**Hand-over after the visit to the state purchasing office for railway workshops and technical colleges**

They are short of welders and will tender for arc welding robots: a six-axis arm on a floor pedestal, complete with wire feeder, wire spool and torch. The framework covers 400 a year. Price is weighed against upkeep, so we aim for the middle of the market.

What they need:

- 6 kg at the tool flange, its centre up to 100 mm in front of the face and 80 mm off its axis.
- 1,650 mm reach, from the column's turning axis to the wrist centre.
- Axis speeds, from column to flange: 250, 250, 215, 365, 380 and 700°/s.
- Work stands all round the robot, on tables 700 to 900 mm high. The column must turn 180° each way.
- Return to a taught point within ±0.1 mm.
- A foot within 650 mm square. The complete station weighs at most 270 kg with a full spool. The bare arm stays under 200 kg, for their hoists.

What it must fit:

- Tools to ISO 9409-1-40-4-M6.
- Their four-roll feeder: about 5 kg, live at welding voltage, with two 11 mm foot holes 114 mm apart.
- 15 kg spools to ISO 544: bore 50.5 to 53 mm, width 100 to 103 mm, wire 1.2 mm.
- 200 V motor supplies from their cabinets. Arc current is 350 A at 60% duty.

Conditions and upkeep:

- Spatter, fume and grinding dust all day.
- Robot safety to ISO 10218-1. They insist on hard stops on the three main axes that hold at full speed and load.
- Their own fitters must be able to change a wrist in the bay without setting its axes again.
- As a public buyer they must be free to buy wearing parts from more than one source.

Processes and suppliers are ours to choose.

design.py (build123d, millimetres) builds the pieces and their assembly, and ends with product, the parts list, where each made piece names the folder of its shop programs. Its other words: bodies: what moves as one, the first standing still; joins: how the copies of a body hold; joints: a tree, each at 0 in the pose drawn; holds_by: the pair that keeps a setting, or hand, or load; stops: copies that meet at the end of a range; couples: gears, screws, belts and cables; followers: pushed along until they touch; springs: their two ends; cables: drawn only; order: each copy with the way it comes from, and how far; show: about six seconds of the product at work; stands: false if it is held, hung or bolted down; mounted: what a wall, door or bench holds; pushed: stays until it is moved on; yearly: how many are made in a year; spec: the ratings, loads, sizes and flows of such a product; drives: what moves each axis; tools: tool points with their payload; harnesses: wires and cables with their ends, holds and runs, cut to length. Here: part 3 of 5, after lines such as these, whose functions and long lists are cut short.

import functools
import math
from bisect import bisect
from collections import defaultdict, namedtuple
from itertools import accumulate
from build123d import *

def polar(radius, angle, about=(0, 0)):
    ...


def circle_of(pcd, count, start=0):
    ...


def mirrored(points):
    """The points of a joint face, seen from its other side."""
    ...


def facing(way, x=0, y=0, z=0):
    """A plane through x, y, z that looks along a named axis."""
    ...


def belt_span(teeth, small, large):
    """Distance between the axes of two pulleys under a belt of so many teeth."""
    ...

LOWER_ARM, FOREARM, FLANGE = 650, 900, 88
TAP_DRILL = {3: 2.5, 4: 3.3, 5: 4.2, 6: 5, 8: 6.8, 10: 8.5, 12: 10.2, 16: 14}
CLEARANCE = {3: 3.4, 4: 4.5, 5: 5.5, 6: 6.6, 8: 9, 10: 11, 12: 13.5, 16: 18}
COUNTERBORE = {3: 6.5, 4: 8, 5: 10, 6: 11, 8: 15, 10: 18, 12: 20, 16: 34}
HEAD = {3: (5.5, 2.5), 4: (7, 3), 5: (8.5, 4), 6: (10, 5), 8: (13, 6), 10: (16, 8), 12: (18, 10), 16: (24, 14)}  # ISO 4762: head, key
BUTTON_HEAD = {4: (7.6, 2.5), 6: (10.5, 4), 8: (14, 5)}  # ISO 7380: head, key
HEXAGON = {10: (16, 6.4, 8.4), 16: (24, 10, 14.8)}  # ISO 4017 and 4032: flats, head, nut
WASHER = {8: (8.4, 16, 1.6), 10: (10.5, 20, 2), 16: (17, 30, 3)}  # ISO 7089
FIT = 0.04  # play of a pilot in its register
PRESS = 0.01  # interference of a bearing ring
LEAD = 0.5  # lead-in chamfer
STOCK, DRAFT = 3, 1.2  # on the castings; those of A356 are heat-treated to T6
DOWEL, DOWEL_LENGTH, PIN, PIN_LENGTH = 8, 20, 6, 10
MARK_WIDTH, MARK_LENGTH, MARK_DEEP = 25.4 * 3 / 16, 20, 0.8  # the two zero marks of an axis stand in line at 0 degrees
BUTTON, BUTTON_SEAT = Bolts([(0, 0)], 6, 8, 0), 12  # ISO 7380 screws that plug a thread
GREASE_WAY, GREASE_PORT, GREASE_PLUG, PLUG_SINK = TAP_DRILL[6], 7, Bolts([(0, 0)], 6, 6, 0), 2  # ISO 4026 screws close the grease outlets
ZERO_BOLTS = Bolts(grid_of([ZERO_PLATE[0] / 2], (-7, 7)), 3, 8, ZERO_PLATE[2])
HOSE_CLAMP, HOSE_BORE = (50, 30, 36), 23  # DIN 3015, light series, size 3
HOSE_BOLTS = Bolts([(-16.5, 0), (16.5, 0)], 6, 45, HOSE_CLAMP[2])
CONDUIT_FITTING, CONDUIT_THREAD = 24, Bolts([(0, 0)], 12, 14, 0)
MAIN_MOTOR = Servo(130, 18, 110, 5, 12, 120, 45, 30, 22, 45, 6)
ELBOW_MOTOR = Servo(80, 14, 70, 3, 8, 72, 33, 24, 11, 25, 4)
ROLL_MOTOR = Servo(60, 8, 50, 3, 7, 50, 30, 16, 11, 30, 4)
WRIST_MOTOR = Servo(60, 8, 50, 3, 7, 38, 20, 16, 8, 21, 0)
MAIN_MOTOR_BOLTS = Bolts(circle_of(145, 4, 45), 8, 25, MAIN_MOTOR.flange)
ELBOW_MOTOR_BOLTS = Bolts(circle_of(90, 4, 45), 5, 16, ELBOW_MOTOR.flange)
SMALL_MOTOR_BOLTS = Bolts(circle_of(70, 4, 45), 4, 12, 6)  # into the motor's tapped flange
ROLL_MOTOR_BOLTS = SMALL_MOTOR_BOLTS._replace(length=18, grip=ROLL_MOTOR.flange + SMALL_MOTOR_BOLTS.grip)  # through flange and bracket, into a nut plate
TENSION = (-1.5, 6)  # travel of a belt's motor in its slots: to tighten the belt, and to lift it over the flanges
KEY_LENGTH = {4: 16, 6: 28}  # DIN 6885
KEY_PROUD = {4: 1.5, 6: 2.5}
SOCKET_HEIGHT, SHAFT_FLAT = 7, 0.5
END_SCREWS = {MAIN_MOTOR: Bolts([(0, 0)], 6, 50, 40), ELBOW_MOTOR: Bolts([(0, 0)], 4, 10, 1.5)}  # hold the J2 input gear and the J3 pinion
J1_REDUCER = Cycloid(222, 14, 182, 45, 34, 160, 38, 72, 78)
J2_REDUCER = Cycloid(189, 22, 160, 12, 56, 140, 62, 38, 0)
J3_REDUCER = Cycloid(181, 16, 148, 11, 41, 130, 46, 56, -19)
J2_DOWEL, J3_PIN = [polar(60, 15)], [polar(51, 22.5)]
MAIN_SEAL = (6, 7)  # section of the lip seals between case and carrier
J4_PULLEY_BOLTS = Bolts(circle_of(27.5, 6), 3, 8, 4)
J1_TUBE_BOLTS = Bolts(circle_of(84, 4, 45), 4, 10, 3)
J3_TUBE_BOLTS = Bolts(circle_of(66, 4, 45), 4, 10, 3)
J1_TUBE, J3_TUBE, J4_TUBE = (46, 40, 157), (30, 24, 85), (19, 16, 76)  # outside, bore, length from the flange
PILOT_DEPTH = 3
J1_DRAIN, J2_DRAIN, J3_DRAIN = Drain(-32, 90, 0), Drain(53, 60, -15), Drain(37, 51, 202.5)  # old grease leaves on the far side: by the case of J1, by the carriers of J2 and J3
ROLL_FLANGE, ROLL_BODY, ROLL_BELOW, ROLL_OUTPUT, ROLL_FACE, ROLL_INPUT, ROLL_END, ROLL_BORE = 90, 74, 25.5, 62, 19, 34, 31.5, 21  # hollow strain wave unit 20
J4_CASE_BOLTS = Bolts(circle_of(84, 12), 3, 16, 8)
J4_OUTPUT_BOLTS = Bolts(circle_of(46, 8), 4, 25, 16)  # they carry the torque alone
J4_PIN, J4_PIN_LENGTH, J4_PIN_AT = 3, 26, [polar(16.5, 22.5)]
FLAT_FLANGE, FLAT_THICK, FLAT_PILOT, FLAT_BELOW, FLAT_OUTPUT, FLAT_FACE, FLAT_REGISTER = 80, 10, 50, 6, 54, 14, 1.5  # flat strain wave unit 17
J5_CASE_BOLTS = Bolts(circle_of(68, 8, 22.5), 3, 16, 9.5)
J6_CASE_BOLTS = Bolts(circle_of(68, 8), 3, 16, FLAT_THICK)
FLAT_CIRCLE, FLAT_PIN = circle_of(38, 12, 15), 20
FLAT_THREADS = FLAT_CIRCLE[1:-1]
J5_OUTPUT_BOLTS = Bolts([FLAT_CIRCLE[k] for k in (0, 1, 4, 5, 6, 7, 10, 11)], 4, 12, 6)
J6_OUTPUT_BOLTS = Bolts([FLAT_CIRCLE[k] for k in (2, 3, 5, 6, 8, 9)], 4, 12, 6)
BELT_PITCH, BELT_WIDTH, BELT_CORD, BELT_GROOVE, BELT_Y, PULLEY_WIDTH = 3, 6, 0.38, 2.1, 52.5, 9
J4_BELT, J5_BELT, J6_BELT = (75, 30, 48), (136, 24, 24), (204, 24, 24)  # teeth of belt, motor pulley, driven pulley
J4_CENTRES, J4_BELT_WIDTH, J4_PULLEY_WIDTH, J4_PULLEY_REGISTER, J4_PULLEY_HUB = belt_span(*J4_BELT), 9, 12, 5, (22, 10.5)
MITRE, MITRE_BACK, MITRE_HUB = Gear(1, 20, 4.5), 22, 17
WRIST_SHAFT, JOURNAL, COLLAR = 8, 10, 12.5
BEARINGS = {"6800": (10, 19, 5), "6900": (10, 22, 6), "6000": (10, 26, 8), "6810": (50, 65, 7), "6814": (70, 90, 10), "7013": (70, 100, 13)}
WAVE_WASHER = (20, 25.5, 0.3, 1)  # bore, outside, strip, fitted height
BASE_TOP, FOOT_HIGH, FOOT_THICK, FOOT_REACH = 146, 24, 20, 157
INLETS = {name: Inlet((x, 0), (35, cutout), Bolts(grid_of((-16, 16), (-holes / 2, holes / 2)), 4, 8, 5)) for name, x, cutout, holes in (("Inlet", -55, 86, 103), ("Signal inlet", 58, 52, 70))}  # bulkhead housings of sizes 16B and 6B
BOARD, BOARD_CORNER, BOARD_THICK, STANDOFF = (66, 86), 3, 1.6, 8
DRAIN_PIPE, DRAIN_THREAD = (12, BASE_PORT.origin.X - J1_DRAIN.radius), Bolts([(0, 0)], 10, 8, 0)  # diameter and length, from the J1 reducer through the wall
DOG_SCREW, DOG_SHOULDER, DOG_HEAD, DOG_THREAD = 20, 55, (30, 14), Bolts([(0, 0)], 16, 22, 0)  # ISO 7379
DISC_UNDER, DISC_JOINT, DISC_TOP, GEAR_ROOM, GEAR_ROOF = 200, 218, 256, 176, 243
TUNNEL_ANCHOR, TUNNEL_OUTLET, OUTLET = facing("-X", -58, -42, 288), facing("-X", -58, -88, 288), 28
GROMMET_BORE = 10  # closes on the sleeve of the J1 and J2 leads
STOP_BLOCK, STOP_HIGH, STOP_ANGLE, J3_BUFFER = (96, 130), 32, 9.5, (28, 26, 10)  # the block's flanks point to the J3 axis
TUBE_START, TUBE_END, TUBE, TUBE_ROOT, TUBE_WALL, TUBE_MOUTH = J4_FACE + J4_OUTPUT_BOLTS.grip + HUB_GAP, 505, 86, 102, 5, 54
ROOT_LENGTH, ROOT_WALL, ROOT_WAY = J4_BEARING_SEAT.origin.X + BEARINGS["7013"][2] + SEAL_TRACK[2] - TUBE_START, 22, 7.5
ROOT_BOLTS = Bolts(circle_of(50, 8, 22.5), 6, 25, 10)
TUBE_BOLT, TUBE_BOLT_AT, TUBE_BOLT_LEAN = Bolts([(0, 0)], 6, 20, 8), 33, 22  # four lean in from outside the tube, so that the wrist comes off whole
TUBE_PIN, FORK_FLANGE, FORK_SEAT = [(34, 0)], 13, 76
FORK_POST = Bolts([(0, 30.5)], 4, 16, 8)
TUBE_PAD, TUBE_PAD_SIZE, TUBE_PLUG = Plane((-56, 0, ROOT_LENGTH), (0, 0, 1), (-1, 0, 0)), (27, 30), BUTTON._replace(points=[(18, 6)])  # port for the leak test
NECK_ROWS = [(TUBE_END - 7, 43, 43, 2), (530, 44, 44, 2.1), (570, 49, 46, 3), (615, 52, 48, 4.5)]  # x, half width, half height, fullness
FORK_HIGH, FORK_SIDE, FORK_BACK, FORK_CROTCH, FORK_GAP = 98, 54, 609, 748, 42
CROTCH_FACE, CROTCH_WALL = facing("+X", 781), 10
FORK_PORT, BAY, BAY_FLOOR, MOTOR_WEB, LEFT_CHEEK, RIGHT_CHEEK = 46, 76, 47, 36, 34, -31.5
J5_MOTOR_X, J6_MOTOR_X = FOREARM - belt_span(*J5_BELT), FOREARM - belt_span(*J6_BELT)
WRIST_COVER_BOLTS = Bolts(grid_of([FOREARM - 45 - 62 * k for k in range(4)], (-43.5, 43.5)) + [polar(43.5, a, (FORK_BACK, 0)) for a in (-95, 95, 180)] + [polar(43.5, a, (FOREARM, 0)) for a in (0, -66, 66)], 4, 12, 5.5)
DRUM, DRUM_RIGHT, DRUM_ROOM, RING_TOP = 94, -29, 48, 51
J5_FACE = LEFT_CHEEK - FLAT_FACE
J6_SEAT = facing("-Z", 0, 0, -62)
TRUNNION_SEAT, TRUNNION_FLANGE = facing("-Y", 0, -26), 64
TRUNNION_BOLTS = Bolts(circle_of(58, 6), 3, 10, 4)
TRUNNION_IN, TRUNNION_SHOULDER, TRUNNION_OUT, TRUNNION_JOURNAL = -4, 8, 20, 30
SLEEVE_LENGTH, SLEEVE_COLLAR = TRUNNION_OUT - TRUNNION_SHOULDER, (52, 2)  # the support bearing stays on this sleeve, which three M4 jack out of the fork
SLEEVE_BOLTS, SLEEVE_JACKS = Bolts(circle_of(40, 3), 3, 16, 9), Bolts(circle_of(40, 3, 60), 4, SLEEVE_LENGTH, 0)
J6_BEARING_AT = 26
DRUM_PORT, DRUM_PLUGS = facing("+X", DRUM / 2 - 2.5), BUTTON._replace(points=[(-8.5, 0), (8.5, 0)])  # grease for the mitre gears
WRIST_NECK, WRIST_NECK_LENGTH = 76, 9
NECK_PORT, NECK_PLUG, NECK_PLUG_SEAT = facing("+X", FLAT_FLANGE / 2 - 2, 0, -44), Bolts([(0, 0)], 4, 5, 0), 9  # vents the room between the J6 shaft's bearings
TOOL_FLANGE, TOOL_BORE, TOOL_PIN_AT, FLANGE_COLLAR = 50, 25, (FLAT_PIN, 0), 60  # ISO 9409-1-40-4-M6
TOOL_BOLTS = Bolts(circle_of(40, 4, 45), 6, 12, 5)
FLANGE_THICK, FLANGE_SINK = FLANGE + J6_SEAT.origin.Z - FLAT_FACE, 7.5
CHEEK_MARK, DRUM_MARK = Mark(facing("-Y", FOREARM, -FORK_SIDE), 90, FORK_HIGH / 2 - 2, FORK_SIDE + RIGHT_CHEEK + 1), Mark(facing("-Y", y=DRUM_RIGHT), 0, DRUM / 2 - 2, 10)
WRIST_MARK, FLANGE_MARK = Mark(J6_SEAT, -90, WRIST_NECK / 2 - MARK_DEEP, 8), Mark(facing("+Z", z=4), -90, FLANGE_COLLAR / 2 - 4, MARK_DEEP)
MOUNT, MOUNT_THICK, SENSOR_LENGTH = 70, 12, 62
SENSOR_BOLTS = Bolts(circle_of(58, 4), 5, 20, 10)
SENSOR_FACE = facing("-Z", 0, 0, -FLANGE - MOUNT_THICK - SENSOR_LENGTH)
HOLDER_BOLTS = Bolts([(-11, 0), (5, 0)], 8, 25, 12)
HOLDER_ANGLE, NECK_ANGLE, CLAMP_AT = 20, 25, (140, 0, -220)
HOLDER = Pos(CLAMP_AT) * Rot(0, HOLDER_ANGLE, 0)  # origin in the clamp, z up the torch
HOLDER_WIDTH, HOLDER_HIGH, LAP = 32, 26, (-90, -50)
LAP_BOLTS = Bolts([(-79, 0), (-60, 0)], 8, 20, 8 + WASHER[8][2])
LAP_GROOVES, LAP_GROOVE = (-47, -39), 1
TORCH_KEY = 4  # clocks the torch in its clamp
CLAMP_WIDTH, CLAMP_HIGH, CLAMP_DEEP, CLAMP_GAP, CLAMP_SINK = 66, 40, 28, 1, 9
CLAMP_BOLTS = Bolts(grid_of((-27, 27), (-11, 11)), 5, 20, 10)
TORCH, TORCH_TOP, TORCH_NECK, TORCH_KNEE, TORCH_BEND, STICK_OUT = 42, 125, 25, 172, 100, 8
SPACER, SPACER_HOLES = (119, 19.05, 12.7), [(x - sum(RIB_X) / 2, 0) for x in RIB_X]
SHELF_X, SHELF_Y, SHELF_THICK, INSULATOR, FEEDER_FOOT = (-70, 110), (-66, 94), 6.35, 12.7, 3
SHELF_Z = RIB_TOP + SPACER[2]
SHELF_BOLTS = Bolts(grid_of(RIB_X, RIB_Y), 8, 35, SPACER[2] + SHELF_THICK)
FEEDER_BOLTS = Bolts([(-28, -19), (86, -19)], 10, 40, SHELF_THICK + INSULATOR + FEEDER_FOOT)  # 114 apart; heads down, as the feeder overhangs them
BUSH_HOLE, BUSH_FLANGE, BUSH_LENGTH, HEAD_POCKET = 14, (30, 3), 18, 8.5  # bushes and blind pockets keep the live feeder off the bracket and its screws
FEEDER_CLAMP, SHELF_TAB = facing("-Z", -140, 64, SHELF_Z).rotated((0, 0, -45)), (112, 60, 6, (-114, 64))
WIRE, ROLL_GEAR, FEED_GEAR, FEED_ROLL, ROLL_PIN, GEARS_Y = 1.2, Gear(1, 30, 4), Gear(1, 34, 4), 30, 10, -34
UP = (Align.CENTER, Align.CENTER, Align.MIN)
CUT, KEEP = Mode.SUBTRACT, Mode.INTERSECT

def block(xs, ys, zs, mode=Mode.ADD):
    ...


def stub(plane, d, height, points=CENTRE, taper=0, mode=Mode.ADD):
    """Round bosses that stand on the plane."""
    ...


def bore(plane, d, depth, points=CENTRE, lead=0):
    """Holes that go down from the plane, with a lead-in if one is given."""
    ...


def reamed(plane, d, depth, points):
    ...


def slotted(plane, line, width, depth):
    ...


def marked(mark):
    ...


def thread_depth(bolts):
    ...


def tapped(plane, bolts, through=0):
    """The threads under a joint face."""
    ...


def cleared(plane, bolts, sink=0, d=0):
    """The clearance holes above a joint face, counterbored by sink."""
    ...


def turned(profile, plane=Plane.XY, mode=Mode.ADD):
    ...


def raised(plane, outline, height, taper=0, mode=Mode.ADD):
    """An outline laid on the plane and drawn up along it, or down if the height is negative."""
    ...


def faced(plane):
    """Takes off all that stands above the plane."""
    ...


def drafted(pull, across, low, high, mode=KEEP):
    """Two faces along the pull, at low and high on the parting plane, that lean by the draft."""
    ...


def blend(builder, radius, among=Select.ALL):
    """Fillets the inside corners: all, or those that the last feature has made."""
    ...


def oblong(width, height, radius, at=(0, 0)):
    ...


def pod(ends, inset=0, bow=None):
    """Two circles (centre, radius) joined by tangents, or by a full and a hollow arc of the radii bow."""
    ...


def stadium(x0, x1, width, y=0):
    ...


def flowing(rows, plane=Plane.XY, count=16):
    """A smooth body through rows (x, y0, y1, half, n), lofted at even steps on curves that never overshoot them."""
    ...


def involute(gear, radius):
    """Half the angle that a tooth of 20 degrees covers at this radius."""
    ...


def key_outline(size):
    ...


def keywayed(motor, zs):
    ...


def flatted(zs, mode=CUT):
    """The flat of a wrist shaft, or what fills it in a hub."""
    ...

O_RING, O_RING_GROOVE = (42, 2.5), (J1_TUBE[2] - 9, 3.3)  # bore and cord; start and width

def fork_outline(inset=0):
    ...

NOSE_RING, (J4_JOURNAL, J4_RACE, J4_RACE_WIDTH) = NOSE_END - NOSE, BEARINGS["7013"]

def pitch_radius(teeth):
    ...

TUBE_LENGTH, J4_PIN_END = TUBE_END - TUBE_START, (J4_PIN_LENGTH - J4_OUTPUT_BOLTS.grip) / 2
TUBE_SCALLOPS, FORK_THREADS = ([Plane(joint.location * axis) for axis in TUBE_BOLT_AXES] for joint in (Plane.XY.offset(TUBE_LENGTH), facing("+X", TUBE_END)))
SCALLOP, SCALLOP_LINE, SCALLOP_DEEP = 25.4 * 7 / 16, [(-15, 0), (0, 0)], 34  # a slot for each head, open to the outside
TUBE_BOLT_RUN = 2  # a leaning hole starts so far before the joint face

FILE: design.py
FORK_THREAD_LENGTH = FORK_FLANGE + 3 * TUBE_BOLT_RUN

@functools.cache
def forearm_tube_casting():
    """Along z, from the root's face."""
    with BuildPart() as casting:
        with BuildSketch(Plane.XZ):
            with BuildLine():
                root, waist = (TUBE_ROOT / 2, ROOT_LENGTH + 12), (TUBE / 2, 125)
                Polyline(waist, (TUBE / 2, TUBE_LENGTH + 2), (0, TUBE_LENGTH + 6), (0, -6), (J4_JOURNAL / 2 + 2, -2), (J4_JOURNAL / 2 + 2, ROOT_LENGTH - 4), (TUBE_ROOT / 2, ROOT_LENGTH - 2), root)
                TangentArc(waist, root, tangent=(0, -1))
            make_face()
        revolve(axis=Axis.Z)
        with BuildPart():
            length, width = TUBE_PAD_SIZE
            raised(TUBE_PAD.offset(STOCK), oblong(length - 4, width - 4, 2, (length / 2, 0)), -22, -35)
            drafted("Y", "X", TUBE_PAD.origin.X - 2.5, 0)
            drafted("Y", "Z", ROOT_LENGTH - 2, TUBE_LENGTH)
    return casting.part


@functools.cache
def forearm_tube_core():
    inside, mouth = TUBE / 2 - TUBE_WALL, TUBE_MOUTH / 2 - 2
    with BuildPart() as core:
        turned([(0, -35), (8, -35), (8, ROOT_WALL), (30, ROOT_WALL), (43, ROOT_LENGTH + 13), (inside, 90), (inside, TUBE_LENGTH - 44), (mouth, TUBE_LENGTH - 19), (mouth, TUBE_LENGTH + 40), (0, TUBE_LENGTH + 40)])
    return core.part


def make_forearm_tube():
    end, root, spigot = Plane.XY.offset(TUBE_LENGTH), facing("-Z"), (J4_JOURNAL + PRESS) / 2
    with BuildPart() as tube:
        add(forearm_tube_casting())
        add(forearm_tube_core(), mode=CUT)
        faced(end)
        faced(TUBE_PAD)
        turned([(0, 0), (spigot, 0, 1), (spigot, ROOT_LENGTH), (TUBE_ROOT, ROOT_LENGTH), (TUBE_ROOT, -10), (0, -10)], mode=CUT)  # carries the seal track
        bore(root, J4_TUBE[0] + 1, ROOT_WALL + 1)
        tapped(root, ROOT_BOLTS)
        bore(root, ROOT_WAY, ROOT_WALL + 1, J4_OUTPUT_BOLTS.points)  # these guide the reducer's screws and the driver
        reamed(root, J4_PIN + 0.02, J4_PIN_END, mirrored(J4_PIN_AT))
        bore(end, TUBE_MOUTH, 25, lead=LEAD)
        for plane in TUBE_SCALLOPS:
            slotted(plane.offset(TUBE_BOLT.grip + SCALLOP_DEEP), SCALLOP_LINE, SCALLOP, SCALLOP_DEEP)
            bore(plane.offset(TUBE_BOLT.grip), CLEARANCE[TUBE_BOLT.m], TUBE_BOLT.grip + TUBE_BOLT_RUN)
        reamed(end, PIN, PIN_LENGTH / 2, TUBE_PIN)
        tapped(TUBE_PAD, TUBE_PLUG, 16)
        tapped(TUBE_PAD, ZERO_BOLTS)
    return tube.part


@functools.cache
def fork_casting():
    side = facing("-Y", y=FORK_SIDE + 5)
    with BuildPart() as gap:
        drafted("Z", "Y", -FORK_GAP, FORK_GAP, Mode.ADD)
        block((FORK_CROTCH, FOREARM), (-FORK_SIDE, FORK_SIDE), (-FORK_HIGH, FORK_HIGH), KEEP)
        stub(side, FORK_HIGH - 2, 2 * FORK_SIDE + 10, [(FOREARM, 0)], mode=CUT)
        with BuildPart(mode=CUT):
            stub(side, FORK_HIGH - 2, 2 * FORK_SIDE + 10, [(FORK_CROTCH, 0)])
            drafted("Z", "X", 0, CROTCH_FACE.origin.X)
    with BuildPart() as cheeks:
        drafted("Z", "Y", RIGHT_CHEEK, LEFT_CHEEK - STOCK, Mode.ADD)
        block((FOREARM - FORK_HIGH, FOREARM + FORK_HIGH), (-FORK_SIDE, FORK_SIDE), (-FORK_HIGH, FORK_HIGH), KEEP)
    with BuildPart() as casting:
        raised(side, fork_outline(), 2 * FORK_SIDE + 10)
        drafted("Z", "Y", -FORK_SIDE - STOCK, FORK_SIDE + STOCK)
        add([gap.part, cheeks.part], mode=CUT)
        flowing([(x, -wide, wide, high, n) for x, wide, high, n in NECK_ROWS], count=8)
        drafted("Z", "X", TUBE_END - PILOT_DEPTH - STOCK, 2 * FOREARM)
    return casting.part


WRIST_MOTOR_SEATS = facing("+Y", J5_MOTOR_X, MOTOR_WEB), facing("-Y", J6_MOTOR_X, -MOTOR_WEB)


@functools.cache
def fork_core():
    with BuildPart() as core:
        flowing([(x, TUBE_WALL - wide, wide - TUBE_WALL, high - TUBE_WALL, n) for x, wide, high, n in NECK_ROWS], count=8)
        faced(facing("-X", TUBE_END + FORK_FLANGE + 2))
        stub(facing("-X", TUBE_END + FORK_FLANGE + 2), FORK_PORT - 4, 52)
        for way in "+-":
            raised(facing(way + "Y").offset(FORK_GAP - 2), fork_outline(), 20, mode=CUT)  # rims for the covers' screws
        raised(facing("-Y", y=FORK_GAP - 2), stadium(FORK_BACK, FORK_CROTCH, FORK_HIGH - 2 * TUBE_WALL), 2 * FORK_GAP - 4)
        raised(facing("-Y", y=BAY_FLOOR), stadium(FORK_BACK, FORK_CROTCH, BAY), 2 * BAY_FLOOR)
        block((CROTCH_FACE.origin.X - CROTCH_WALL, FOREARM), (-BAY_FLOOR, BAY_FLOOR), (-FORK_HIGH, FORK_HIGH), CUT)
        for way in "+-":
            raised(facing(way + "Y").offset(BAY_FLOOR), stadium(FORK_BACK, FOREARM, BAY), 30)
        for seat, reach in zip(WRIST_MOTOR_SEATS, ((-38, 70), (-38, 44))):
            with Locations(seat):
                block(reach, (-FORK_HIGH, FORK_HIGH), (-2, SMALL_MOTOR_BOLTS.grip + 2), CUT)  # web for a motor
    return core.part


def motor_pocket():
    return oblong(WRIST_MOTOR.frame + TENSION[1] - TENSION[0] + 3, WRIST_MOTOR.frame + 3, 10, (sum(TENSION) / 2, 0))


def pilot_slot():
    return stadium(*TENSION, WRIST_MOTOR.pilot + 0.2)


def motor_slots():
    return [stadium(x + TENSION[0], x + TENSION[1], CLEARANCE[4], y) for x, y in SMALL_MOTOR_BOLTS.points]


def make_fork():
    cheek, end = facing("-Y", FOREARM, LEFT_CHEEK), facing("+X", TUBE_END)
    _, race, race_width = BEARINGS["6800"]
    with BuildPart() as fork:
        add(fork_casting())
        add(fork_core(), mode=CUT)
        for way in "+-":
            faced(facing(way + "Y").offset(FORK_SIDE))
            tapped(facing(way + "Y").offset(FORK_SIDE), WRIST_COVER_BOLTS)
        turned([(0, -PILOT_DEPTH), ((TUBE_MOUTH - FIT) / 2, -PILOT_DEPTH), ((TUBE_MOUTH - FIT) / 2, 0), (TUBE, 0), (TUBE, -10), (0, -10)], end, CUT)
        for plane in FORK_THREADS:
            tapped(plane.offset(TUBE_BOLT_RUN), TUBE_BOLT, FORK_THREAD_LENGTH)
        stub(end.offset(-PILOT_DEPTH), FORK_PORT, PILOT_DEPTH + FORK_FLANGE, mode=CUT)
        stub(end.offset(FORK_FLANGE), FORK_SEAT, STOCK, mode=CUT)
        reamed(-end, PIN + 0.02, PIN_LENGTH / 2 + 1, TUBE_PIN)
        cleared(-end.offset(FORK_FLANGE), FORK_POST._replace(points=mirrored(FORK_POST.points)), FORK_FLANGE - FORK_POST.grip + PILOT_DEPTH)
        marked(CHEEK_MARK)
        for seat in WRIST_MOTOR_SEATS:
            raised(seat, motor_pocket(), -STOCK, mode=CUT)
            raised(seat.offset(SMALL_MOTOR_BOLTS.grip), motor_pocket(), STOCK, mode=CUT)
            for outline in (pilot_slot(), *motor_slots()):
                raised(seat, outline, SMALL_MOTOR_BOLTS.grip, mode=CUT)
        stub(cheek, FORK_HIGH + 2, STOCK + 1, mode=CUT)
        bore(cheek, FLAT_PILOT + FIT, FLAT_BELOW + 0.2)
        bore(cheek, race - PRESS, FLAT_BELOW + 0.2 + race_width)
        bore(cheek, race - 3, BAY_FLOOR - LEFT_CHEEK)
        cleared(facing("+Y", FOREARM, LEFT_CHEEK), J5_CASE_BOLTS, 4)
        bore(facing("-Y", FOREARM, -BAY_FLOOR), BEARINGS["6810"][1] - PRESS, BAY_FLOOR + RIGHT_CHEEK + 1, lead=LEAD)
    return fork.part


# ---- Wrist
DRUM_LEFT = J5_FACE + FLAT_REGISTER
J6_FLOOR, (_, J6_RACE, J6_RACE_WIDTH) = J6_SEAT.offset(-FLAT_BELOW - 0.2), BEARINGS["6000"]
J6_BEARING_SEATS = [(J6_RACE - PRESS, J6_BEARING_AT, 0), (J6_RACE + PRESS, J6_BEARING_AT + J6_RACE_WIDTH, LEAD)]  # the inner bearing is fixed, the outer one slides under the wave washer


@functools.cache
def wrist_body_casting():
    with BuildPart() as cheeks:  # room for the fork on both sides
        drafted("Y", "Z", STOCK - RING_TOP, DRUM, Mode.ADD)
        block((-DRUM, DRUM), (-DRUM, DRUM), (-DRUM, DRUM / 2), KEEP)
        block((-DRUM, DRUM), (DRUM_RIGHT - 2, DRUM_LEFT + 2), (-DRUM, DRUM), CUT)
    with BuildPart() as casting:
        stub(facing("-Z").rotated((0, 0, 90)), FLAT_FLANGE, DRUM)
        drafted("Y", "Z", J6_SEAT.origin.Z - STOCK, DRUM)
        add(cheeks.part, mode=CUT)
        stub(facing("+Y"), DRUM, DRUM_LEFT + 2, taper=DRAFT)
        stub(facing("-Y"), DRUM, 2 - DRUM_RIGHT, taper=DRAFT)
        blend(casting, 4)
        stub(facing("+Y", y=DRUM_RIGHT - 2), DRUM_ROOM - 5, -DRUM_RIGHT + 2, taper=3, mode=CUT)
    return casting.part


def make_wrist_body():
    left, right = facing("+Y", y=DRUM_LEFT), facing("-Y", y=DRUM_RIGHT)
    with BuildPart() as body:
        add(wrist_body_casting())
        stub(J6_SEAT, FLAT_FLANGE + 10, 2 * STOCK, mode=CUT)
        for ys in ((DRUM_LEFT, DRUM), (-DRUM, DRUM_RIGHT)):
            block((-DRUM, DRUM), ys, (-RING_TOP, DRUM), CUT)
        bore(left, FLAT_OUTPUT + FIT, FLAT_REGISTER, lead=LEAD)
        bore(right, TRUNNION_FLANGE + 1, TRUNNION_SEAT.origin.Y - DRUM_RIGHT)
        bore(TRUNNION_SEAT, DRUM_ROOM, J5_FACE - J5_OUTPUT_BOLTS.grip - TRUNNION_SEAT.origin.Y, lead=LEAD)
        tapped(TRUNNION_SEAT, TRUNNION_BOLTS)
        cleared(facing("-Y", y=J5_FACE), J5_OUTPUT_BOLTS)
        bore(J6_SEAT, FLAT_PILOT + FIT, FLAT_BELOW + 0.2, lead=LEAD)
        for d, end, lead in J6_BEARING_SEATS:
            bore(J6_FLOOR, d, -J6_FLOOR.origin.Z - end, lead=lead)
        bore(J6_SEAT, J6_RACE - 3, -J6_SEAT.origin.Z - 18)
        tapped(J6_SEAT, J6_CASE_BOLTS)
        bore(facing("+Y", y=J5_FACE), PIN, J5_OUTPUT_BOLTS.grip, [(0, -FLAT_PIN)])
        stub(DRUM_PORT, BUTTON_SEAT, STOCK, DRUM_PLUGS.points, mode=CUT)
        tapped(DRUM_PORT, DRUM_PLUGS, (DRUM - DRUM_ROOM) / 2)
        turned([(WRIST_NECK / 2, 0), (DRUM / 2, 0), (DRUM / 2, -WRIST_NECK_LENGTH), (WRIST_NECK / 2, -WRIST_NECK_LENGTH)], J6_SEAT, CUT)
        stub(NECK_PORT, NECK_PLUG_SEAT, STOCK, mode=CUT)
        tapped(NECK_PORT, NECK_PLUG)
        bore(NECK_PORT, TAP_DRILL[NECK_PLUG.m], NECK_PORT.origin.X - J6_RACE / 2 + 1)
        marked(DRUM_MARK)
        marked(WRIST_MARK)
    return body.part


def trunnion_profile():
    (_, race, width), hub, journal = BEARINGS["6900"], SLEEVE_COLLAR[0] / 2, (TRUNNION_JOURNAL - FIT) / 2
    outside = [((DRUM_ROOM - FIT) / 2, TRUNNION_IN, LEAD), ((DRUM_ROOM - FIT) / 2, 0), (TRUNNION_FLANGE / 2, 0), (TRUNNION_FLANGE / 2, TRUNNION_BOLTS.grip), (hub, TRUNNION_BOLTS.grip), (hub, TRUNNION_SHOULDER), (journal, TRUNNION_SHOULDER), (journal, TRUNNION_OUT, LEAD)]
    seat, shoulder = (race - PRESS) / 2, race / 2 - 1.5
    inside = [(seat, TRUNNION_OUT, 0.3), (seat, TRUNNION_OUT - width), (shoulder, TRUNNION_OUT - width), (shoulder, TRUNNION_IN + width), (seat, TRUNNION_IN + width), (seat, TRUNNION_IN, 0.3)]
    return outside + inside


def sleeve_profile():
    (collar, thick), seat = SLEEVE_COLLAR, (BEARINGS["6810"][0] + PRESS) / 2
    return [(TRUNNION_JOURNAL / 2, 0, LEAD), (collar / 2, 0), (collar / 2, thick), (seat, thick), (seat, SLEEVE_LENGTH, LEAD), (TRUNNION_JOURNAL / 2, SLEEVE_LENGTH, 0.3)]


def shaft_profile(start, steps):
    """A shaft along z from start, as steps (diameter, where it ends)."""
    corners = [(d / 2, z) for (d, end), begin in zip(steps, [start] + [end for _, end in steps]) for z in (begin, end)]
    return [(0, start), (*corners[0], LEAD), *corners[1:-1], (*corners[-1], LEAD), (0, steps[-1][1])]


TRUNNION_PROFILE = trunnion_profile()
PULLEY_SEAT = (BELT_Y - PULLEY_WIDTH / 2, BELT_Y + PULLEY_WIDTH / 2)
MITRE_SEAT, WAVE_HUB = (9, MITRE_BACK), (-4.5, 1.7)
J5_WAVE_SEAT, J6_WAVE_SEAT = (LEFT_CHEEK - 1.5, LEFT_CHEEK - WAVE_HUB[0]), (WAVE_HUB[0] - J6_SEAT.origin.Z, 1.5 - J6_SEAT.origin.Z)
J6_OUTER_BEARING_AT = -J6_SEAT.origin.Z - FLAT_BELOW - WAVE_WASHER[3] - BEARINGS["6000"][2]
# The three shafts are measured from the wrist centre; their journals are m5.
J5_SHAFT_PROFILE = shaft_profile(J5_WAVE_SEAT[0], [(WRIST_SHAFT - 0.02, J5_WAVE_SEAT[1]), (COLLAR, LEFT_CHEEK + FLAT_BELOW + 0.2), (JOURNAL + PRESS, PULLEY_SEAT[0]), (WRIST_SHAFT - 0.02, PULLEY_SEAT[1])])
CROSS_SHAFT_PROFILE = shaft_profile(MITRE_SEAT[0], [(WRIST_SHAFT - 0.02, MITRE_BACK), (JOURNAL + PRESS, TRUNNION_OUT - TRUNNION_SEAT.origin.Y), (COLLAR, PULLEY_SEAT[0]), (WRIST_SHAFT - 0.02, PULLEY_SEAT[1])])
J6_SHAFT_PROFILE = shaft_profile(MITRE_SEAT[0], [(WRIST_SHAFT - 0.02, MITRE_BACK), (JOURNAL + PRESS, J6_BEARING_AT + BEARINGS["6000"][2]), (COLLAR, J6_OUTER_BEARING_AT), (JOURNAL + PRESS, J6_WAVE_SEAT[0]), (WRIST_SHAFT - 0.02, J6_WAVE_SEAT[1])])
FLANGE_PROFILE = [(TOOL_BORE / 2, 0), ((FLAT_OUTPUT + FIT) / 2, 0), ((FLAT_OUTPUT + FIT) / 2, -FLAT_REGISTER, 0.3), (FLANGE_COLLAR / 2, -FLAT_REGISTER), (FLANGE_COLLAR / 2, 4, LEAD), (TOOL_FLANGE / 2, 4), (TOOL_FLANGE / 2, FLANGE_THICK, LEAD), (TOOL_BORE / 2, FLANGE_THICK, LEAD)]


def make_trunnion():
    with BuildPart() as trunnion:
        turned(TRUNNION_PROFILE)
        cleared(Plane.XY, TRUNNION_BOLTS)
        tapped(Plane.XY.offset(TRUNNION_SHOULDER), SLEEVE_BOLTS)
    return trunnion.part


def make_bearing_sleeve():
    with BuildPart() as sleeve:
        turned(sleeve_profile())
        cleared(Plane.XY, SLEEVE_BOLTS, SLEEVE_LENGTH)
        tapped(Plane.XY.offset(SLEEVE_LENGTH), SLEEVE_JACKS, SLEEVE_LENGTH)
    return sleeve.part


def wrist_shaft(profile, *flats):
    with BuildPart() as shaft:
        turned(profile)
        for zs in flats:
            flatted(zs)
    return shaft.part


def make_j5_shaft():
    return wrist_shaft(J5_SHAFT_PROFILE, J5_WAVE_SEAT, PULLEY_SEAT)


def make_cross_shaft():
    return wrist_shaft(CROSS_SHAFT_PROFILE, MITRE_SEAT, PULLEY_SEAT)


def make_j6_shaft():
    return wrist_shaft(J6_SHAFT_PROFILE, MITRE_SEAT, J6_WAVE_SEAT)


def make_output_flange():
    face = Plane.XY.offset(FLANGE_THICK)
    with BuildPart() as flange:
        turned(FLANGE_PROFILE)
        cleared(Plane.XY, J6_OUTPUT_BOLTS, FLANGE_THICK, FLANGE_SINK)
        tapped(face, TOOL_BOLTS, FLANGE_THICK)
        bore(face, PIN, FLANGE_THICK, [TOOL_PIN_AT])  # one pin to the reducer, one to the tool
        marked(FLANGE_MARK)
    return flange.part


# ---- Torch holder and feeder bracket
MOUNT_PROFILE = [(0, -4), ((TOOL_BORE - FIT) / 2, -4, LEAD), ((TOOL_BORE - FIT) / 2, 0), (MOUNT / 2, 0, 1), (MOUNT / 2, MOUNT_THICK, LEAD), (0, MOUNT_THICK)]


def make_torch_mount():
    face = Plane.XY.offset(MOUNT_THICK)
    with BuildPart() as mount:
        turned(MOUNT_PROFILE)
        cleared(Plane.XY, TOOL_BOLTS, MOUNT_THICK)
        tapped(face, SENSOR_BOLTS, MOUNT_THICK)
        bore(face, PIN + 0.02, MOUNT_THICK, [TOOL_PIN_AT])
    return mount.part


def holder_outline():
    """The L bracket from the side, in the holder's frame: a foot under the sensor and an arm toward the clamp."""
    top, under = SENSOR_FACE.origin.Z, SENSOR_FACE.origin.Z - HOLDER_BOLTS.grip
    slope, rise = math.tan(math.radians(HOLDER_ANGLE)), HOLDER_HIGH / 2 / math.cos(math.radians(HOLDER_ANGLE))
    foot = [(CLAMP_AT[0] - (top - CLAMP_AT[2] - rise) / slope, top), (-21, top), (-21, under), (20, under), (20, CLAMP_AT[2] - rise + (CLAMP_AT[0] - 20) * slope)]
    corners = [(HOLDER.inverse() * Pos(x, 0, z)).position for x, z in foot]
    with BuildSketch() as outline:
        Polygon(*((p.X, p.Z) for p in corners), (LAP[1], -HOLDER_HIGH / 2), (LAP[1], HOLDER_HIGH / 2), align=None)
        fillet(outline.vertices().sort_by_distance((corners[3].X, corners[3].Z, 0))[0], 6)
    return outline.face()


def make_l_bracket():
    with BuildPart() as bracket:
        raised(facing("-Y", y=HOLDER_WIDTH / 2), holder_outline(), HOLDER_WIDTH)
        block(LAP, (-HOLDER_WIDTH, 0), (-HOLDER_HIGH, HOLDER_HIGH), CUT)
        tapped(facing("-Y"), LAP_BOLTS, HOLDER_WIDTH / 2)
        cleared(Plane(HOLDER.inverse() * SENSOR_FACE.location), HOLDER_BOLTS)
    return bracket.part


def saddle_outline(tongue):
    """Half of the clamp seen along the torch, on the -x side, with or without the tongue that laps the L bracket."""
    with BuildSketch() as outline:
        with Locations((-CLAMP_GAP, 0)):
            Rectangle(CLAMP_DEEP, CLAMP_WIDTH, align=(Align.MAX, Align.CENTER))
        if tongue:
            with Locations((LAP[0], 0)):
                Rectangle(-LAP[0] - CLAMP_DEEP, HOLDER_WIDTH / 2, align=(Align.MIN, Align.MAX))
        fillet(outline.vertices().filter_by_position(Axis.X, -CLAMP_DEEP - 2, -CLAMP_DEEP), 6)
        Circle(TORCH / 2, mode=CUT)
    return outline.face()


LAP_HOLES, LAP_SINK = LAP_BOLTS._replace(grip=LAP_BOLTS.grip - WASHER[8][2]), WASHER[8][1] + 1
TORCH_KEY_SEAT = Plane((KEY_PROUD[TORCH_KEY] - TORCH_KEY - TORCH / 2, 0, 0), (0, 0, 1), (1, 0, 0))
LAP_SIDE, LAP_LANES = facing("-Y", y=-HOLDER_WIDTH / 2), [[(x, -CLAMP_HIGH / 2 - 6), (x, CLAMP_HIGH / 2 + 6)] for x in LAP_GROOVES]


def make_insulating_bracket():
    with BuildPart() as bracket:
        raised(Plane.XY.offset(-CLAMP_HIGH / 2), saddle_outline(True), CLAMP_HIGH)
        cleared(facing("-Y"), LAP_HOLES, HOLDER_WIDTH, LAP_SINK)
        tapped(facing("+X", -CLAMP_GAP), CLAMP_BOLTS)
        raised(TORCH_KEY_SEAT, key_outline(TORCH_KEY), TORCH_KEY, mode=CUT)
        for line in LAP_LANES:
            slotted(LAP_SIDE, line, MARK_WIDTH, LAP_GROOVE)
    return bracket.part


def make_clamp_cap():
    with BuildPart() as cap:
        raised(Plane.XY.offset(-CLAMP_HIGH / 2), saddle_outline(False), CLAMP_HIGH)
        cleared(facing("-X", CLAMP_GAP), CLAMP_BOLTS, CLAMP_DEEP, CLAMP_SINK)
    return cap.part


def shelf_outline():
    with BuildSketch() as outline:
        with Locations((SHELF_X[0], SHELF_Y[0])):
            Rectangle(SHELF_X[1] - SHELF_X[0], SHELF_Y[1] - SHELF_Y[0], align=Align.MIN)
        chamfer(outline.vertices(), 5)
    return outline.face()


def make_feeder_bracket():
    with BuildPart() as plate:
        raised(Plane.XY, shelf_outline(), SHELF_THICK)
        raised(Plane.XY, oblong(*SHELF_TAB), SHELF_THICK)
        cleared(Plane.XY, SHELF_BOLTS)
        stub(Plane.XY, BUSH_HOLE, SHELF_THICK, FEEDER_BOLTS.points, mode=CUT)
        stub(Plane.XY, 24, SHELF_THICK, [(90, 10)], mode=CUT)
        tapped(FEEDER_CLAMP.offset(SHELF_Z), HOSE_BOLTS, SHELF_THICK)
    return plate.part


def make_bracket_spacer():
    with BuildPart() as bar:
        Box(*SPACER, align=UP)
        stub(Plane.XY, CLEARANCE[SHELF_BOLTS.m], SPACER[2], SPACER_HOLES, mode=CUT)
    return bar.part


def make_feeder_insulator():
    with BuildPart() as board:
        raised(Plane.XY, shelf_outline(), INSULATOR)
        stub(Plane.XY, COUNTERBORE[SHELF_BOLTS.m], HEAD_POCKET, SHELF_BOLTS.points, mode=CUT)
        stub(Plane.XY, BUSH_HOLE, INSULATOR, FEEDER_BOLTS.points, mode=CUT)
    return board.part


# ---- Bought parts: fasteners
@functools.cache
def make_screw(m, length):
    head, key = HEAD[m]
    with BuildPart() as screw:
        turned([(0, -length), (m / 2, -length, 0.12 * m), (m / 2, 0), (head / 2, 0), (head / 2, m, 0.09 * m), (0, m)])
        key_socket(m, key, 0.55 * m)
    return screw.part


def key_socket(top, key, depth):
    with BuildSketch(Plane.XY.offset(top)) as outline:
        RegularPolygon(key / 2, 6, major_radius=False)
    extrude(outline.sketch, -depth, mode=CUT)


@functools.cache
def make_button_screw(m, length):
    (head, key), height = BUTTON_HEAD[m], 0.55 * m
    with BuildPart() as screw:
        with BuildSketch(Plane.XZ):
            with BuildLine():
                crown = RadiusArc((0.4 * m, height), (head / 2, 0.15 * height), 0.8 * m)
                Polyline(crown @ 1, (head / 2, 0), (m / 2, 0), (m / 2, 0.1 * m - length), (0.4 * m, -length), (0, -length), (0, height), crown @ 0)
            make_face()
        revolve(axis=Axis.Z)
        key_socket(height, key, 0.35 * m)
    return screw.part


def make_shoulder_screw():
    """Its shoulder stands on z = 0."""
    (head, height), shank, (_, m, length, _) = DOG_HEAD, (DOG_SCREW - FIT) / 2, DOG_THREAD
    with BuildPart() as screw:
        turned([(0, -length), (m / 2, -length, 1.5), (m / 2, 0), (shank, 0, 0.3), (shank, DOG_SHOULDER), (head / 2, DOG_SHOULDER), (head / 2, DOG_SHOULDER + height, 1), (0, DOG_SHOULDER + height)])
        key_socket(DOG_SHOULDER + height, 10, 9)
    return screw.part


def make_diamond_pin():
    """Its head bears along y and is relieved along x."""
    with BuildPart() as pin:
        turned([(0, 0), ((DOWEL + PRESS) / 2, 0, 0.3), ((DOWEL + PRESS) / 2, DOWEL_LENGTH, 1), (0, DOWEL_LENGTH)])
        with BuildSketch(Plane.XY.offset(DOWEL_LENGTH / 2)):
            Circle(DOWEL)
            Polygon((3, 0), (0, 5.2), (-3, 0), (0, -5.2), mode=CUT)
        extrude(amount=DOWEL_LENGTH / 2, mode=CUT)
    return pin.part


def hexagon(flats, height):
    with BuildSketch() as outline:
        RegularPolygon(flats / 2, 6, major_radius=False)
    extrude(outline.sketch, height)


@functools.cache
def make_bolt(m, length):
    with BuildPart() as bolt:
        hexagon(*HEXAGON[m][:2])
        turned([(0, -length), (m / 2, -length, 0.12 * m), (m / 2, 0), (0, 0)])
    return bolt.part


@functools.cache
def make_nut(m):
    flats, _, height = HEXAGON[m]
    with BuildPart() as nut:
        hexagon(flats, height)
        stub(Plane.XY, m, height, mode=CUT)
    return nut.part


@functools.cache
def make_ring(inside, outside, height):
    """A washer, or a pin if it has no bore."""
    edge = min(0.3, height / 8)
    with BuildPart() as ring:
        turned([(inside / 2, 0), (outside / 2, 0, edge), (outside / 2, height, edge), (inside / 2, height)])
    return ring.part


@functools.cache
def make_set_screw(m, length):
    with BuildPart() as screw:
        turned([(0, -length), (m / 2, -length, 0.15 * m), (m / 2, 0), (0, 0)])
        key_socket(0, m / 2, m / 2)
    return screw.part


@functools.cache
def make_key(size):
    with BuildPart() as key:
        raised(Plane.XY, key_outline(size), size)
    return key.part


@functools.cache
def make_standoff():
    with BuildPart() as standoff:
        hexagon(5.5, STANDOFF)
        stub(facing("-Z"), 3, 4)
        bore(Plane.XY.offset(STANDOFF), 3, 6)
    return standoff.part


@functools.cache
def make_buffer(d, height, stud):
    with BuildPart() as buffer:
        stub(Plane.XY, d, height, taper=5)
        fillet(buffer.edges().sort_by(Axis.Z)[-1], 3)
        stub(facing("-Z"), stud, stud)
    return buffer.part


def make_buffer_pad():
    with BuildPart() as pad:
        raised(Plane.XY, oblong(*J3_BUFFER[:2], 2), J3_BUFFER[2])
    return pad.part


def make_hose_clamp():
    """One half, from its back on z = 0 to the split."""
    length, width, height = HOSE_CLAMP
    with BuildPart() as half:
        raised(Plane.XY, oblong(length, width, 5), height / 2)
        bore(facing("+Y", 0, width / 2, height / 2), HOSE_BORE, width)
        cleared(Plane.XY, HOSE_BOLTS)
    return half.part


def make_drain_pipe():
    """Its shoulder stands on z = 0; the key goes in through the plug's thread."""
    (outside, length), (_, m, screwed, _) = DRAIN_PIPE, DRAIN_THREAD
    with BuildPart() as pipe:
        turned([(0, -screwed), (m / 2, -screwed, 1), (m / 2, 0), (outside / 2, 0), (outside / 2, length, LEAD), (0, length)])
        key_socket(length, 4, length + screwed)
        tapped(Plane.XY.offset(length), GREASE_PLUG, thread_depth(GREASE_PLUG))
    return pipe.part


def make_conduit_fitting():
    with BuildPart() as fitting:
        hexagon(19, 8)
        turned([(0, -CONDUIT_THREAD.length), (CONDUIT_THREAD.m / 2, -CONDUIT_THREAD.length, 1), (CONDUIT_THREAD.m / 2, 0), (8, 0), (8, CONDUIT_FITTING, 1), (0, CONDUIT_FITTING)])
        turned([(0, -CONDUIT_THREAD.length), (4, -CONDUIT_THREAD.length), (WIRE, 0), (WIRE, CONDUIT_FITTING), (0, CONDUIT_FITTING)], mode=CUT)
    return fitting.part


# ---- Bearings and seals
@functools.cache
def make_race(name, outer):
    inside, outside, width = BEARINGS[name]
    parting = inside + 0.32 * (outside - inside)
    return make_ring(parting + 0.1, outside, width) if outer else make_ring(inside, parting, width)


def make_seal(shaft, outside, width):
    """Lip seal with its open side down."""
    r, rim = shaft / 2, outside / 2
    with BuildPart() as seal:
        turned([(rim - 1.5, 0), (rim, 0, LEAD), (rim, width), (r + 1, width), (r + 1, 3), (r, 2), (r, 1.4), (r + 1, 0.5), (r + 2.5, 0.5), (r + 2.5, width - 1.5), (rim - 1.5, width - 1.5)])
    return seal.part


def make_main_seal(unit):
    return make_seal(unit.carrier, unit.carrier + 2 * MAIN_SEAL[0], MAIN_SEAL[1])


def make_wave_washer():
    inside, outside, strip, height = WAVE_WASHER
    low, high = -0.1, height + 0.1 - strip
    with BuildPart() as washer:
        with BuildSketch(Plane.XZ):
            with BuildLine():
                crests = list(zip((-outside / 2 - 0.5, -8, 0, 8, outside / 2 + 0.5), (high, low, high, low, high)))
                for lift in (0, strip):
                    for (x0, z0), (x1, z1) in zip(crests, crests[1:]):
                        Bezier((x0, z0 + lift), ((x0 + x1) / 2, z0 + lift), ((x0 + x1) / 2, z1 + lift), (x1, z1 + lift))
                for x, z in crests[::4]:
                    Line((x, z), (x, z + strip))
            make_face()
        extrude(amount=outside, both=True)
        stub(Plane.XY.offset(-1), outside, 3, mode=KEEP)
        stub(Plane.XY.offset(-1), inside, 3, mode=CUT)
    return washer.part


def make_o_ring():
    with BuildPart() as ring:
        Torus(sum(O_RING) / 2, O_RING[1] / 2)
    return ring.part

# ---- Servo motors: flange on z = 0, shaft up, sockets toward +x
def motor_bolts(motor):
    return {MAIN_MOTOR: MAIN_MOTOR_BOLTS, ELBOW_MOTOR: ELBOW_MOTOR_BOLTS, ROLL_MOTOR: ROLL_MOTOR_BOLTS, WRIST_MOTOR: SMALL_MOTOR_BOLTS}[motor]


def motor_shell(motor, top, length):
    """The square case, with its corners fluted for the screws."""
    bolts = motor_bolts(motor)
    with BuildSketch(Plane.XY.offset(top)) as outline:
        Rectangle(motor.frame, motor.frame)
        reach = bolts.points[0][0] - HEAD[bolts.m][0] / 2 - 1
        with GridLocations(2 * reach + 40, 2 * reach + 40, 2, 2):
            RectangleRounded(40, 40, bolts.m, mode=CUT)
    extrude(outline.sketch, -length)


def power_socket(motor):
    return facing("+X", motor.frame / 2 + SOCKET_HEIGHT, 0, motor.frame / 6 - motor.stator)


def encoder_socket(motor):
    return facing("+X", 0.4 * motor.frame + SOCKET_HEIGHT, 0, -motor.stator - motor.brake - motor.encoder / 2)


def key_seat(motor):
    return Plane((motor.shaft / 2 + KEY_PROUD[motor.key] - motor.key, 0, motor.reach - 2 - KEY_LENGTH[motor.key] / 2), (0, 0, 1), (1, 0, 0))


@functools.cache
def make_motor(motor):
    bolts = motor_bolts(motor)
    with BuildPart() as stator:
        raised(Plane.XY, oblong(motor.frame, motor.frame, motor.corner), -motor.flange)
        motor_shell(motor, -motor.flange, motor.stator - motor.flange)
        turned([(0, 0), (motor.pilot / 2, 0), (motor.pilot / 2, motor.spigot, LEAD), (0, motor.spigot)])
        bore(Plane.XY, bolts.m if bolts is SMALL_MOTOR_BOLTS else CLEARANCE[bolts.m], motor.flange, bolts.points)
        stub(power_socket(motor).offset(-SOCKET_HEIGHT), max(motor.frame / 5, 14), SOCKET_HEIGHT)
        bore(Plane.XY.offset(motor.spigot), motor.shaft + 4.1, motor.spigot + motor.stator)
        bore(Plane.XY.offset(-motor.flange), 0.55 * motor.frame + 1, motor.stator - 2 * motor.flange)
    return stator.part


@functools.cache
def make_rotor(motor):
    with BuildPart() as rotor:
        turned(shaft_profile(-motor.stator - motor.brake - 4, [(motor.shaft + 4, motor.flange + 0.3 - motor.stator), (0.55 * motor.frame, -motor.flange - 0.3), (motor.shaft + 4, motor.spigot + 2), (motor.shaft, motor.reach)]))
        if motor.key:
            add(key_seat(motor) * make_key(motor.key), mode=CUT)
        else:
            flatted((motor.reach - PULLEY_WIDTH, motor.reach))
        if bolts := END_SCREWS.get(motor):
            tapped(Plane.XY.offset(motor.reach), bolts, thread_depth(bolts))
    return rotor.part


@functools.cache
def make_brake(motor):
    with BuildPart() as brake:
        motor_shell(motor, -motor.stator, motor.brake)
        bore(Plane.XY.offset(-motor.stator), motor.shaft + 4.1, motor.brake)
    return brake.part


@functools.cache
def make_encoder(motor):
    back = facing("-Z", z=-motor.stator - motor.brake)
    with BuildPart() as encoder:
        stub(back, 0.8 * motor.frame, motor.encoder)
        fillet(encoder.edges().sort_by(Axis.Z)[0], motor.encoder / 6)
        stub(encoder_socket(motor).offset(-SOCKET_HEIGHT - 2), 0.55 * motor.encoder, SOCKET_HEIGHT + 2)
        bore(Plane.XY.offset(back.origin.Z), motor.shaft + 6, 5)
    return encoder.part


# ---- Reducers: seat on z = 0, output up
BACK_PLATE = 3
BACK_WINDOW, BACK_WINDOWS = 24, circle_of(2 * math.hypot(*J3_PIN[0]), 3, 15)  # bare the back of the J3 carrier on its pin's circle, inside the grease room
DRAINS = {J1_REDUCER: J1_DRAIN, J2_REDUCER: J2_DRAIN, J3_REDUCER: J3_DRAIN}
CASE_PORT = facing("+X", J1_DRAIN.radius, 0, J1_DRAIN.level)


def seal_seats(unit):
    """At the output side; J1 is open to the base as well."""
    return [facing("+Z", z=unit.top - MAIN_SEAL[1])] + [facing("-Z", z=MAIN_SEAL[1] - unit.below)] * (unit is J1_REDUCER)


def make_cycloid_case(unit, bolts):
    with BuildPart() as case:
        turned([(unit.carrier / 2 + 0.05, -unit.below), (unit.body / 2, -unit.below, 1), (unit.body / 2, 0), (unit.flange / 2, 0), (unit.flange / 2, unit.thick, LEAD), (unit.body / 2, unit.thick), (unit.body / 2, unit.top, 1), (unit.carrier / 2 + 0.05, unit.top)])
        stub(Plane.XY, unit.carrier + 10.1, unit.thick, mode=CUT)  # ring of pins, between the two main bearings
        cleared(Plane.XY, bolts, unit.thick - bolts.grip)
        for seat in seal_seats(unit):
            stub(seat, unit.carrier + 2 * MAIN_SEAL[0], MAIN_SEAL[1], mode=CUT)
        if unit.sleeve < 0:  # driven from the case's side, whose back plate carries the centre gear
            turned([(unit.bore / 2, 0), (unit.carrier / 2 + 1, 0), (unit.carrier / 2 + 1, BACK_PLATE - 0.3), (unit.bore / 2, BACK_PLATE - 0.3)], Plane.XY.offset(-unit.below))
            stub(Plane.XY.offset(-unit.below), BACK_WINDOW, BACK_PLATE, BACK_WINDOWS, mode=CUT)
        if unit is J1_REDUCER:
            stub(CASE_PORT, DRAIN_PIPE[0] + 2, STOCK, mode=CUT)
            tapped(CASE_PORT, DRAIN_THREAD, thread_depth(DRAIN_THREAD))
    return case.part


def make_cycloid_carrier(unit, bolts):
    back = BACK_PLATE * (unit.sleeve < 0) - unit.below
    with BuildPart() as carrier:
        turned([(unit.bore / 2, back), (unit.carrier / 2, back), (unit.carrier / 2, unit.face, LEAD), (unit.bore / 2, unit.face)])
        turned([(unit.bore / 2, 0.05), (unit.carrier / 2 + 5, 0.05), (unit.carrier / 2 + 5, unit.thick - 0.05), (unit.bore / 2, unit.thick - 0.05)])  # the two cycloidal discs
        for plane, holes in carrier_threads(unit, bolts):
            tapped(plane, holes, thread_depth(holes))
        if pin := {J2_REDUCER: (DOWEL, DOWEL_LENGTH / 2, J2_DOWEL), J3_REDUCER: (PIN, PIN_LENGTH / 2, J3_PIN)}.get(unit):
            bore(Plane.XY.offset(unit.face), *pin)
        level, radius, angle = DRAINS[unit]  # the grease's way past cranks and main bearings
        across = facing("+X", z=level).rotated((0, 0, angle))
        bore(across.offset(radius), GREASE_WAY, 2 * radius)
        if unit is J1_REDUCER:
            turned([(unit.carrier / 2 + out, level + rise) for out, rise in ((-4, -3), (1, -3), (1, 3), (-4, 3))], mode=CUT)
        else:
            bore(Plane.XY.offset(unit.face), GREASE_PORT, unit.face - level + 3, [polar(radius, angle)])
        if unit is J2_REDUCER:
            bore(Plane.XY.offset(level + 3), GREASE_PORT, level + 3 + unit.below, [polar(-radius, angle)])
    return carrier.part


def carrier_threads(unit, bolts):
    tube = {J1_REDUCER: [(facing("-Z", z=-unit.below), J1_TUBE_BOLTS)], J3_REDUCER: [(Plane.XY.offset(unit.face), J3_TUBE_BOLTS)]}
    return [(Plane.XY.offset(unit.face), bolts), *tube.get(unit, [])]


def sleeve_end(unit):
    return facing("+Z" if unit.sleeve > 0 else "-Z", z=unit.sleeve)


def make_centre_gear(unit, tube, bolts):
    journal = BASE_TOP + unit.sleeve - DISC_JOINT + BEARINGS["6814"][2] if unit is J1_REDUCER else 8
    with BuildPart() as sleeve:
        turned([(tube[0] / 2 + 2, -50), (unit.bore / 2 - 0.05, -50), (unit.bore / 2 - 0.05, -journal), (unit.bore / 2 - 1, -journal), (unit.bore / 2 - 1, 0, LEAD), (tube[0] / 2 + 2, 0)], sleeve_end(unit))
        tapped(sleeve_end(unit), bolts, thread_depth(bolts))
    return sleeve.part


def make_j2_input_gear():
    """In the motor's coordinates."""
    screw = END_SCREWS[MAIN_MOTOR]
    start, end = MAIN_MOTOR.spigot + 2, MAIN_MOTOR.reach + screw.grip
    with BuildPart() as gear:
        turned([(MAIN_MOTOR.shaft / 2, start, LEAD), (J2_REDUCER.bore / 2 - 0.05, start), (J2_REDUCER.bore / 2 - 0.05, 60), (10, 66), (10, end), (CLEARANCE[screw.m] / 2, end), (CLEARANCE[screw.m] / 2, MAIN_MOTOR.reach + 2), (MAIN_MOTOR.shaft / 2, MAIN_MOTOR.reach + 2)])
        keywayed(MAIN_MOTOR, (start, MAIN_MOTOR.reach))
    return gear.part


def make_roll_housing():
    with BuildPart() as case:
        turned([(13.05, -ROLL_BELOW), (ROLL_BODY / 2, -ROLL_BELOW, 0.8), (ROLL_BODY / 2, 0), (ROLL_FLANGE / 2, 0), (ROLL_FLANGE / 2, J4_CASE_BOLTS.grip), (ROLL_OUTPUT / 2 + 0.05, J4_CASE_BOLTS.grip), (ROLL_OUTPUT / 2 + 0.05, 2), (13.05, 2)])
        cleared(Plane.XY, J4_CASE_BOLTS)
    return case.part


def make_roll_output():
    with BuildPart() as disc:
        turned([(13.45, 2.3), (ROLL_OUTPUT / 2, 2.3), (ROLL_OUTPUT / 2, ROLL_FACE, LEAD), (13.45, ROLL_FACE)])
        tapped(Plane.XY.offset(ROLL_FACE), J4_OUTPUT_BOLTS, thread_depth(J4_OUTPUT_BOLTS))
        bore(Plane.XY.offset(ROLL_FACE), J4_PIN + 0.02, J4_PIN_END + 1, J4_PIN_AT)
    return disc.part


def make_roll_input():
    with BuildPart() as shaft:
        turned([(ROLL_BORE / 2, -ROLL_END), (ROLL_INPUT / 2, -ROLL_END, LEAD), (ROLL_INPUT / 2, -ROLL_BELOW - 0.4), (13, -ROLL_BELOW - 0.4), (13, ROLL_FACE - 1), (ROLL_BORE / 2, ROLL_FACE - 1)])
        tapped(facing("-Z", z=-ROLL_END), J4_PULLEY_BOLTS, thread_depth(J4_PULLEY_BOLTS))
    return shaft.part


@functools.cache
def make_flat_housing():
    with BuildPart() as case:
        turned([(8, -FLAT_BELOW), (FLAT_PILOT / 2, -FLAT_BELOW, LEAD), (FLAT_PILOT / 2, 0), (FLAT_FLANGE / 2, 0), (FLAT_FLANGE / 2, FLAT_THICK, 1), (30, FLAT_THICK), (30, FLAT_FACE - 2), (FLAT_OUTPUT / 2 + 0.05, FLAT_FACE - 2), (FLAT_OUTPUT / 2 + 0.05, 2), (21.05, 2), (21.05, WAVE_HUB[0] - 0.3), (8, WAVE_HUB[0] - 0.3)])
        cleared(Plane.XY, J6_CASE_BOLTS)
        tapped(facing("-Z"), J5_CASE_BOLTS, thread_depth(J5_CASE_BOLTS))
    return case.part


@functools.cache
def make_flat_output():
    with BuildPart() as disc:
        turned([(0, 2.3), (FLAT_OUTPUT / 2, 2.3), (FLAT_OUTPUT / 2, FLAT_FACE, LEAD), (0, FLAT_FACE)])
        tapped(Plane.XY.offset(FLAT_FACE), J5_OUTPUT_BOLTS._replace(points=FLAT_THREADS), thread_depth(J5_OUTPUT_BOLTS))
        bore(Plane.XY.offset(FLAT_FACE), PIN + 0.02, PIN_LENGTH / 2, [TOOL_PIN_AT])
    return disc.part


def flatted_bore(zs):
    with BuildPart(mode=Mode.PRIVATE) as shaft:
        stub(Plane.XY.offset(zs[0]), WRIST_SHAFT, zs[1] - zs[0])
        flatted(zs)
    add(shaft.part, mode=CUT)


@functools.cache
def make_wave_generator():
    with BuildPart() as cam:
        stub(Plane.XY.offset(WAVE_HUB[0]), 42, WAVE_HUB[1] - WAVE_HUB[0])
        flatted_bore(WAVE_HUB)
    return cam.part


# ---- Belts and mitre gears
def flanged_rim(teeth, width):
    land, half = pitch_radius(teeth) - BELT_CORD, width / 2
    turned([(0, -half), (land + 2, -half), (land + 2, 1 - half), (land, 1 - half), (land, half - 1), (land + 2, half - 1), (land + 2, half), (0, half)])
    stub(Plane.XY.offset(1 - half), BELT_GROOVE, width - 2, circle_of(2 * land - 0.5, teeth), mode=CUT)


@functools.cache
def make_pulley(teeth):
    """Centred on z = 0, with a groove, the flat and the set screw toward +x."""
    with BuildPart() as pulley:
        flanged_rim(teeth, PULLEY_WIDTH)
        flatted_bore((-PULLEY_WIDTH / 2, PULLEY_WIDTH / 2))
        stub(facing("+X"), 3, pitch_radius(teeth) + 2, mode=CUT)
    return pulley.part


HUB_SCREW = facing("+Y", z=-(J4_PULLEY_WIDTH + J4_PULLEY_HUB[1]) / 2)


def make_keyed_pulley():
    with BuildPart() as pulley:
        flanged_rim(J4_BELT[1], J4_PULLEY_WIDTH)
        stub(facing("-Z", z=-J4_PULLEY_WIDTH / 2), *J4_PULLEY_HUB)
        bore(Plane.XY.offset(J4_PULLEY_WIDTH / 2), ROLL_MOTOR.shaft, ROLL_MOTOR.reach)
        keywayed(ROLL_MOTOR, (-ROLL_MOTOR.reach, J4_PULLEY_WIDTH))
        stub(HUB_SCREW, 4, J4_PULLEY_HUB[0], mode=CUT)
    return pulley.part


def make_belt(teeth, small, large, width=BELT_WIDTH):
    """Round the motor's pulley at the origin and the driven one on +x."""
    span, r1, r2 = belt_span(teeth, small, large), pitch_radius(small), pitch_radius(large)
    wrap = math.pi / 2 - math.asin((r2 - r1) / span)
    run = span * math.sin(wrap)

    def along(s, depth):
        t = min(abs(s) / r1, wrap) + max(abs(s) - r1 * wrap - run, 0) / r2
        share = min(max((abs(s) - r1 * wrap) / run, 0), 1)
        radius = r1 + (r2 - r1) * share - BELT_CORD - depth
        return span * share - radius * math.cos(t), math.copysign(1, s) * radius * math.sin(t)

    with BuildPart() as belt:
        raised(Plane.XY.offset(-width / 2), pod((((0, 0), r1 + 0.8), ((span, 0), r2 + 0.8))), width)
        with BuildSketch():
            Polygon(*(along(k * BELT_PITCH + s, depth) for k in range(teeth // 2 + 1 - teeth, teeth // 2 + 1) for s, depth in ((-0.95, -0.03), (-0.45, 1.1), (0.45, 1.1), (0.95, -0.03))), align=None)
        extrude(amount=width, both=True, mode=CUT)
    return belt.part


@functools.cache
def make_mitre_gear():
    """Its cone's apex is the origin and its hub points up; a tooth, the flat and the set screw lie toward +x."""
    cone = MITRE.module * MITRE.teeth / math.sqrt(2)
    toe, twin = 1 - MITRE.width / cone, MITRE._replace(teeth=MITRE.teeth * math.sqrt(2))

    def on_cone(share, height, across=0):
        return share * (cone + height) / math.sqrt(2), share * across, share * (cone - height) / math.sqrt(2)

    flank = [polar(cone + height, 180 / twin.teeth - involute(twin, cone + height) + 0.1) for height in (-1.25, -0.6, 0, 0.55, 1.2)]
    outline = flank + [(x, -y) for x, y in flank[::-1]]
    gap = Solid.make_loft([Wire.make_polygon([on_cone(share, x - cone, y) for x, y in outline]) for share in (toe - 0.1, 1.1)], ruled=True)
    heel, front = on_cone(1, -2.2)[::2], on_cone(toe, -2.2)[::2]
    with BuildPart() as gear:
        turned([(0, MITRE_SEAT[0]), (front[0] - 1, MITRE_SEAT[0]), front, on_cone(toe, 1)[::2], on_cone(1, 1)[::2], heel, (heel[0], MITRE_BACK - 1), (COLLAR / 2, MITRE_BACK - 1), (COLLAR / 2, MITRE_BACK), (0, MITRE_BACK)])
        add([Rot(0, 0, (k + 0.5) * 360 / MITRE.teeth) * gap for k in range(MITRE.teeth)], mode=CUT)
        flatted_bore(MITRE_SEAT)
        stub(facing("+X", z=MITRE_HUB), 3, 10, mode=CUT)
    return gear.part


# ---- Electrical and welding units
INLET_DEEP = 18


def make_inlet(name):
    _, cutout, bolts = INLETS[name]
    half = bolts.points[-1][1] - 5
    with BuildPart() as housing:
        for side in (-1, 1):  # two locking levers
            block((-25, 25), (side * (half - 20), side * (half + 16)), (14, 24))
            stub(facing("+X", -28.5, side * (half - 15), 19), 7, 57)
        block((-21.5, 21.5), (-half - 11, half + 11), (0, 28), CUT)
        raised(Plane.XY, oblong(43, 2 * half + 20, 4), bolts.grip)
        raised(Plane.XY, oblong(43, 2 * half, 4), 28)
        raised(Plane.XY.offset(28), oblong(36, 2 * half - 7, 3), -12, mode=CUT)
        raised(Plane.XY, oblong(cutout[0] - 1, cutout[1] - 1, 2), -INLET_DEEP)
        cleared(Plane.XY, bolts)
    return housing.part


def make_grommet():
    with BuildPart() as grommet:
        turned([(GROMMET_BORE / 2, -8, 1), (OUTLET / 2 + 0.2, -8, 1), (OUTLET / 2 + 0.2, 3), (OUTLET / 2 + 3, 3), (OUTLET / 2 + 3, 7, 2), (GROMMET_BORE / 2, 7, 2)])
    return grommet.part
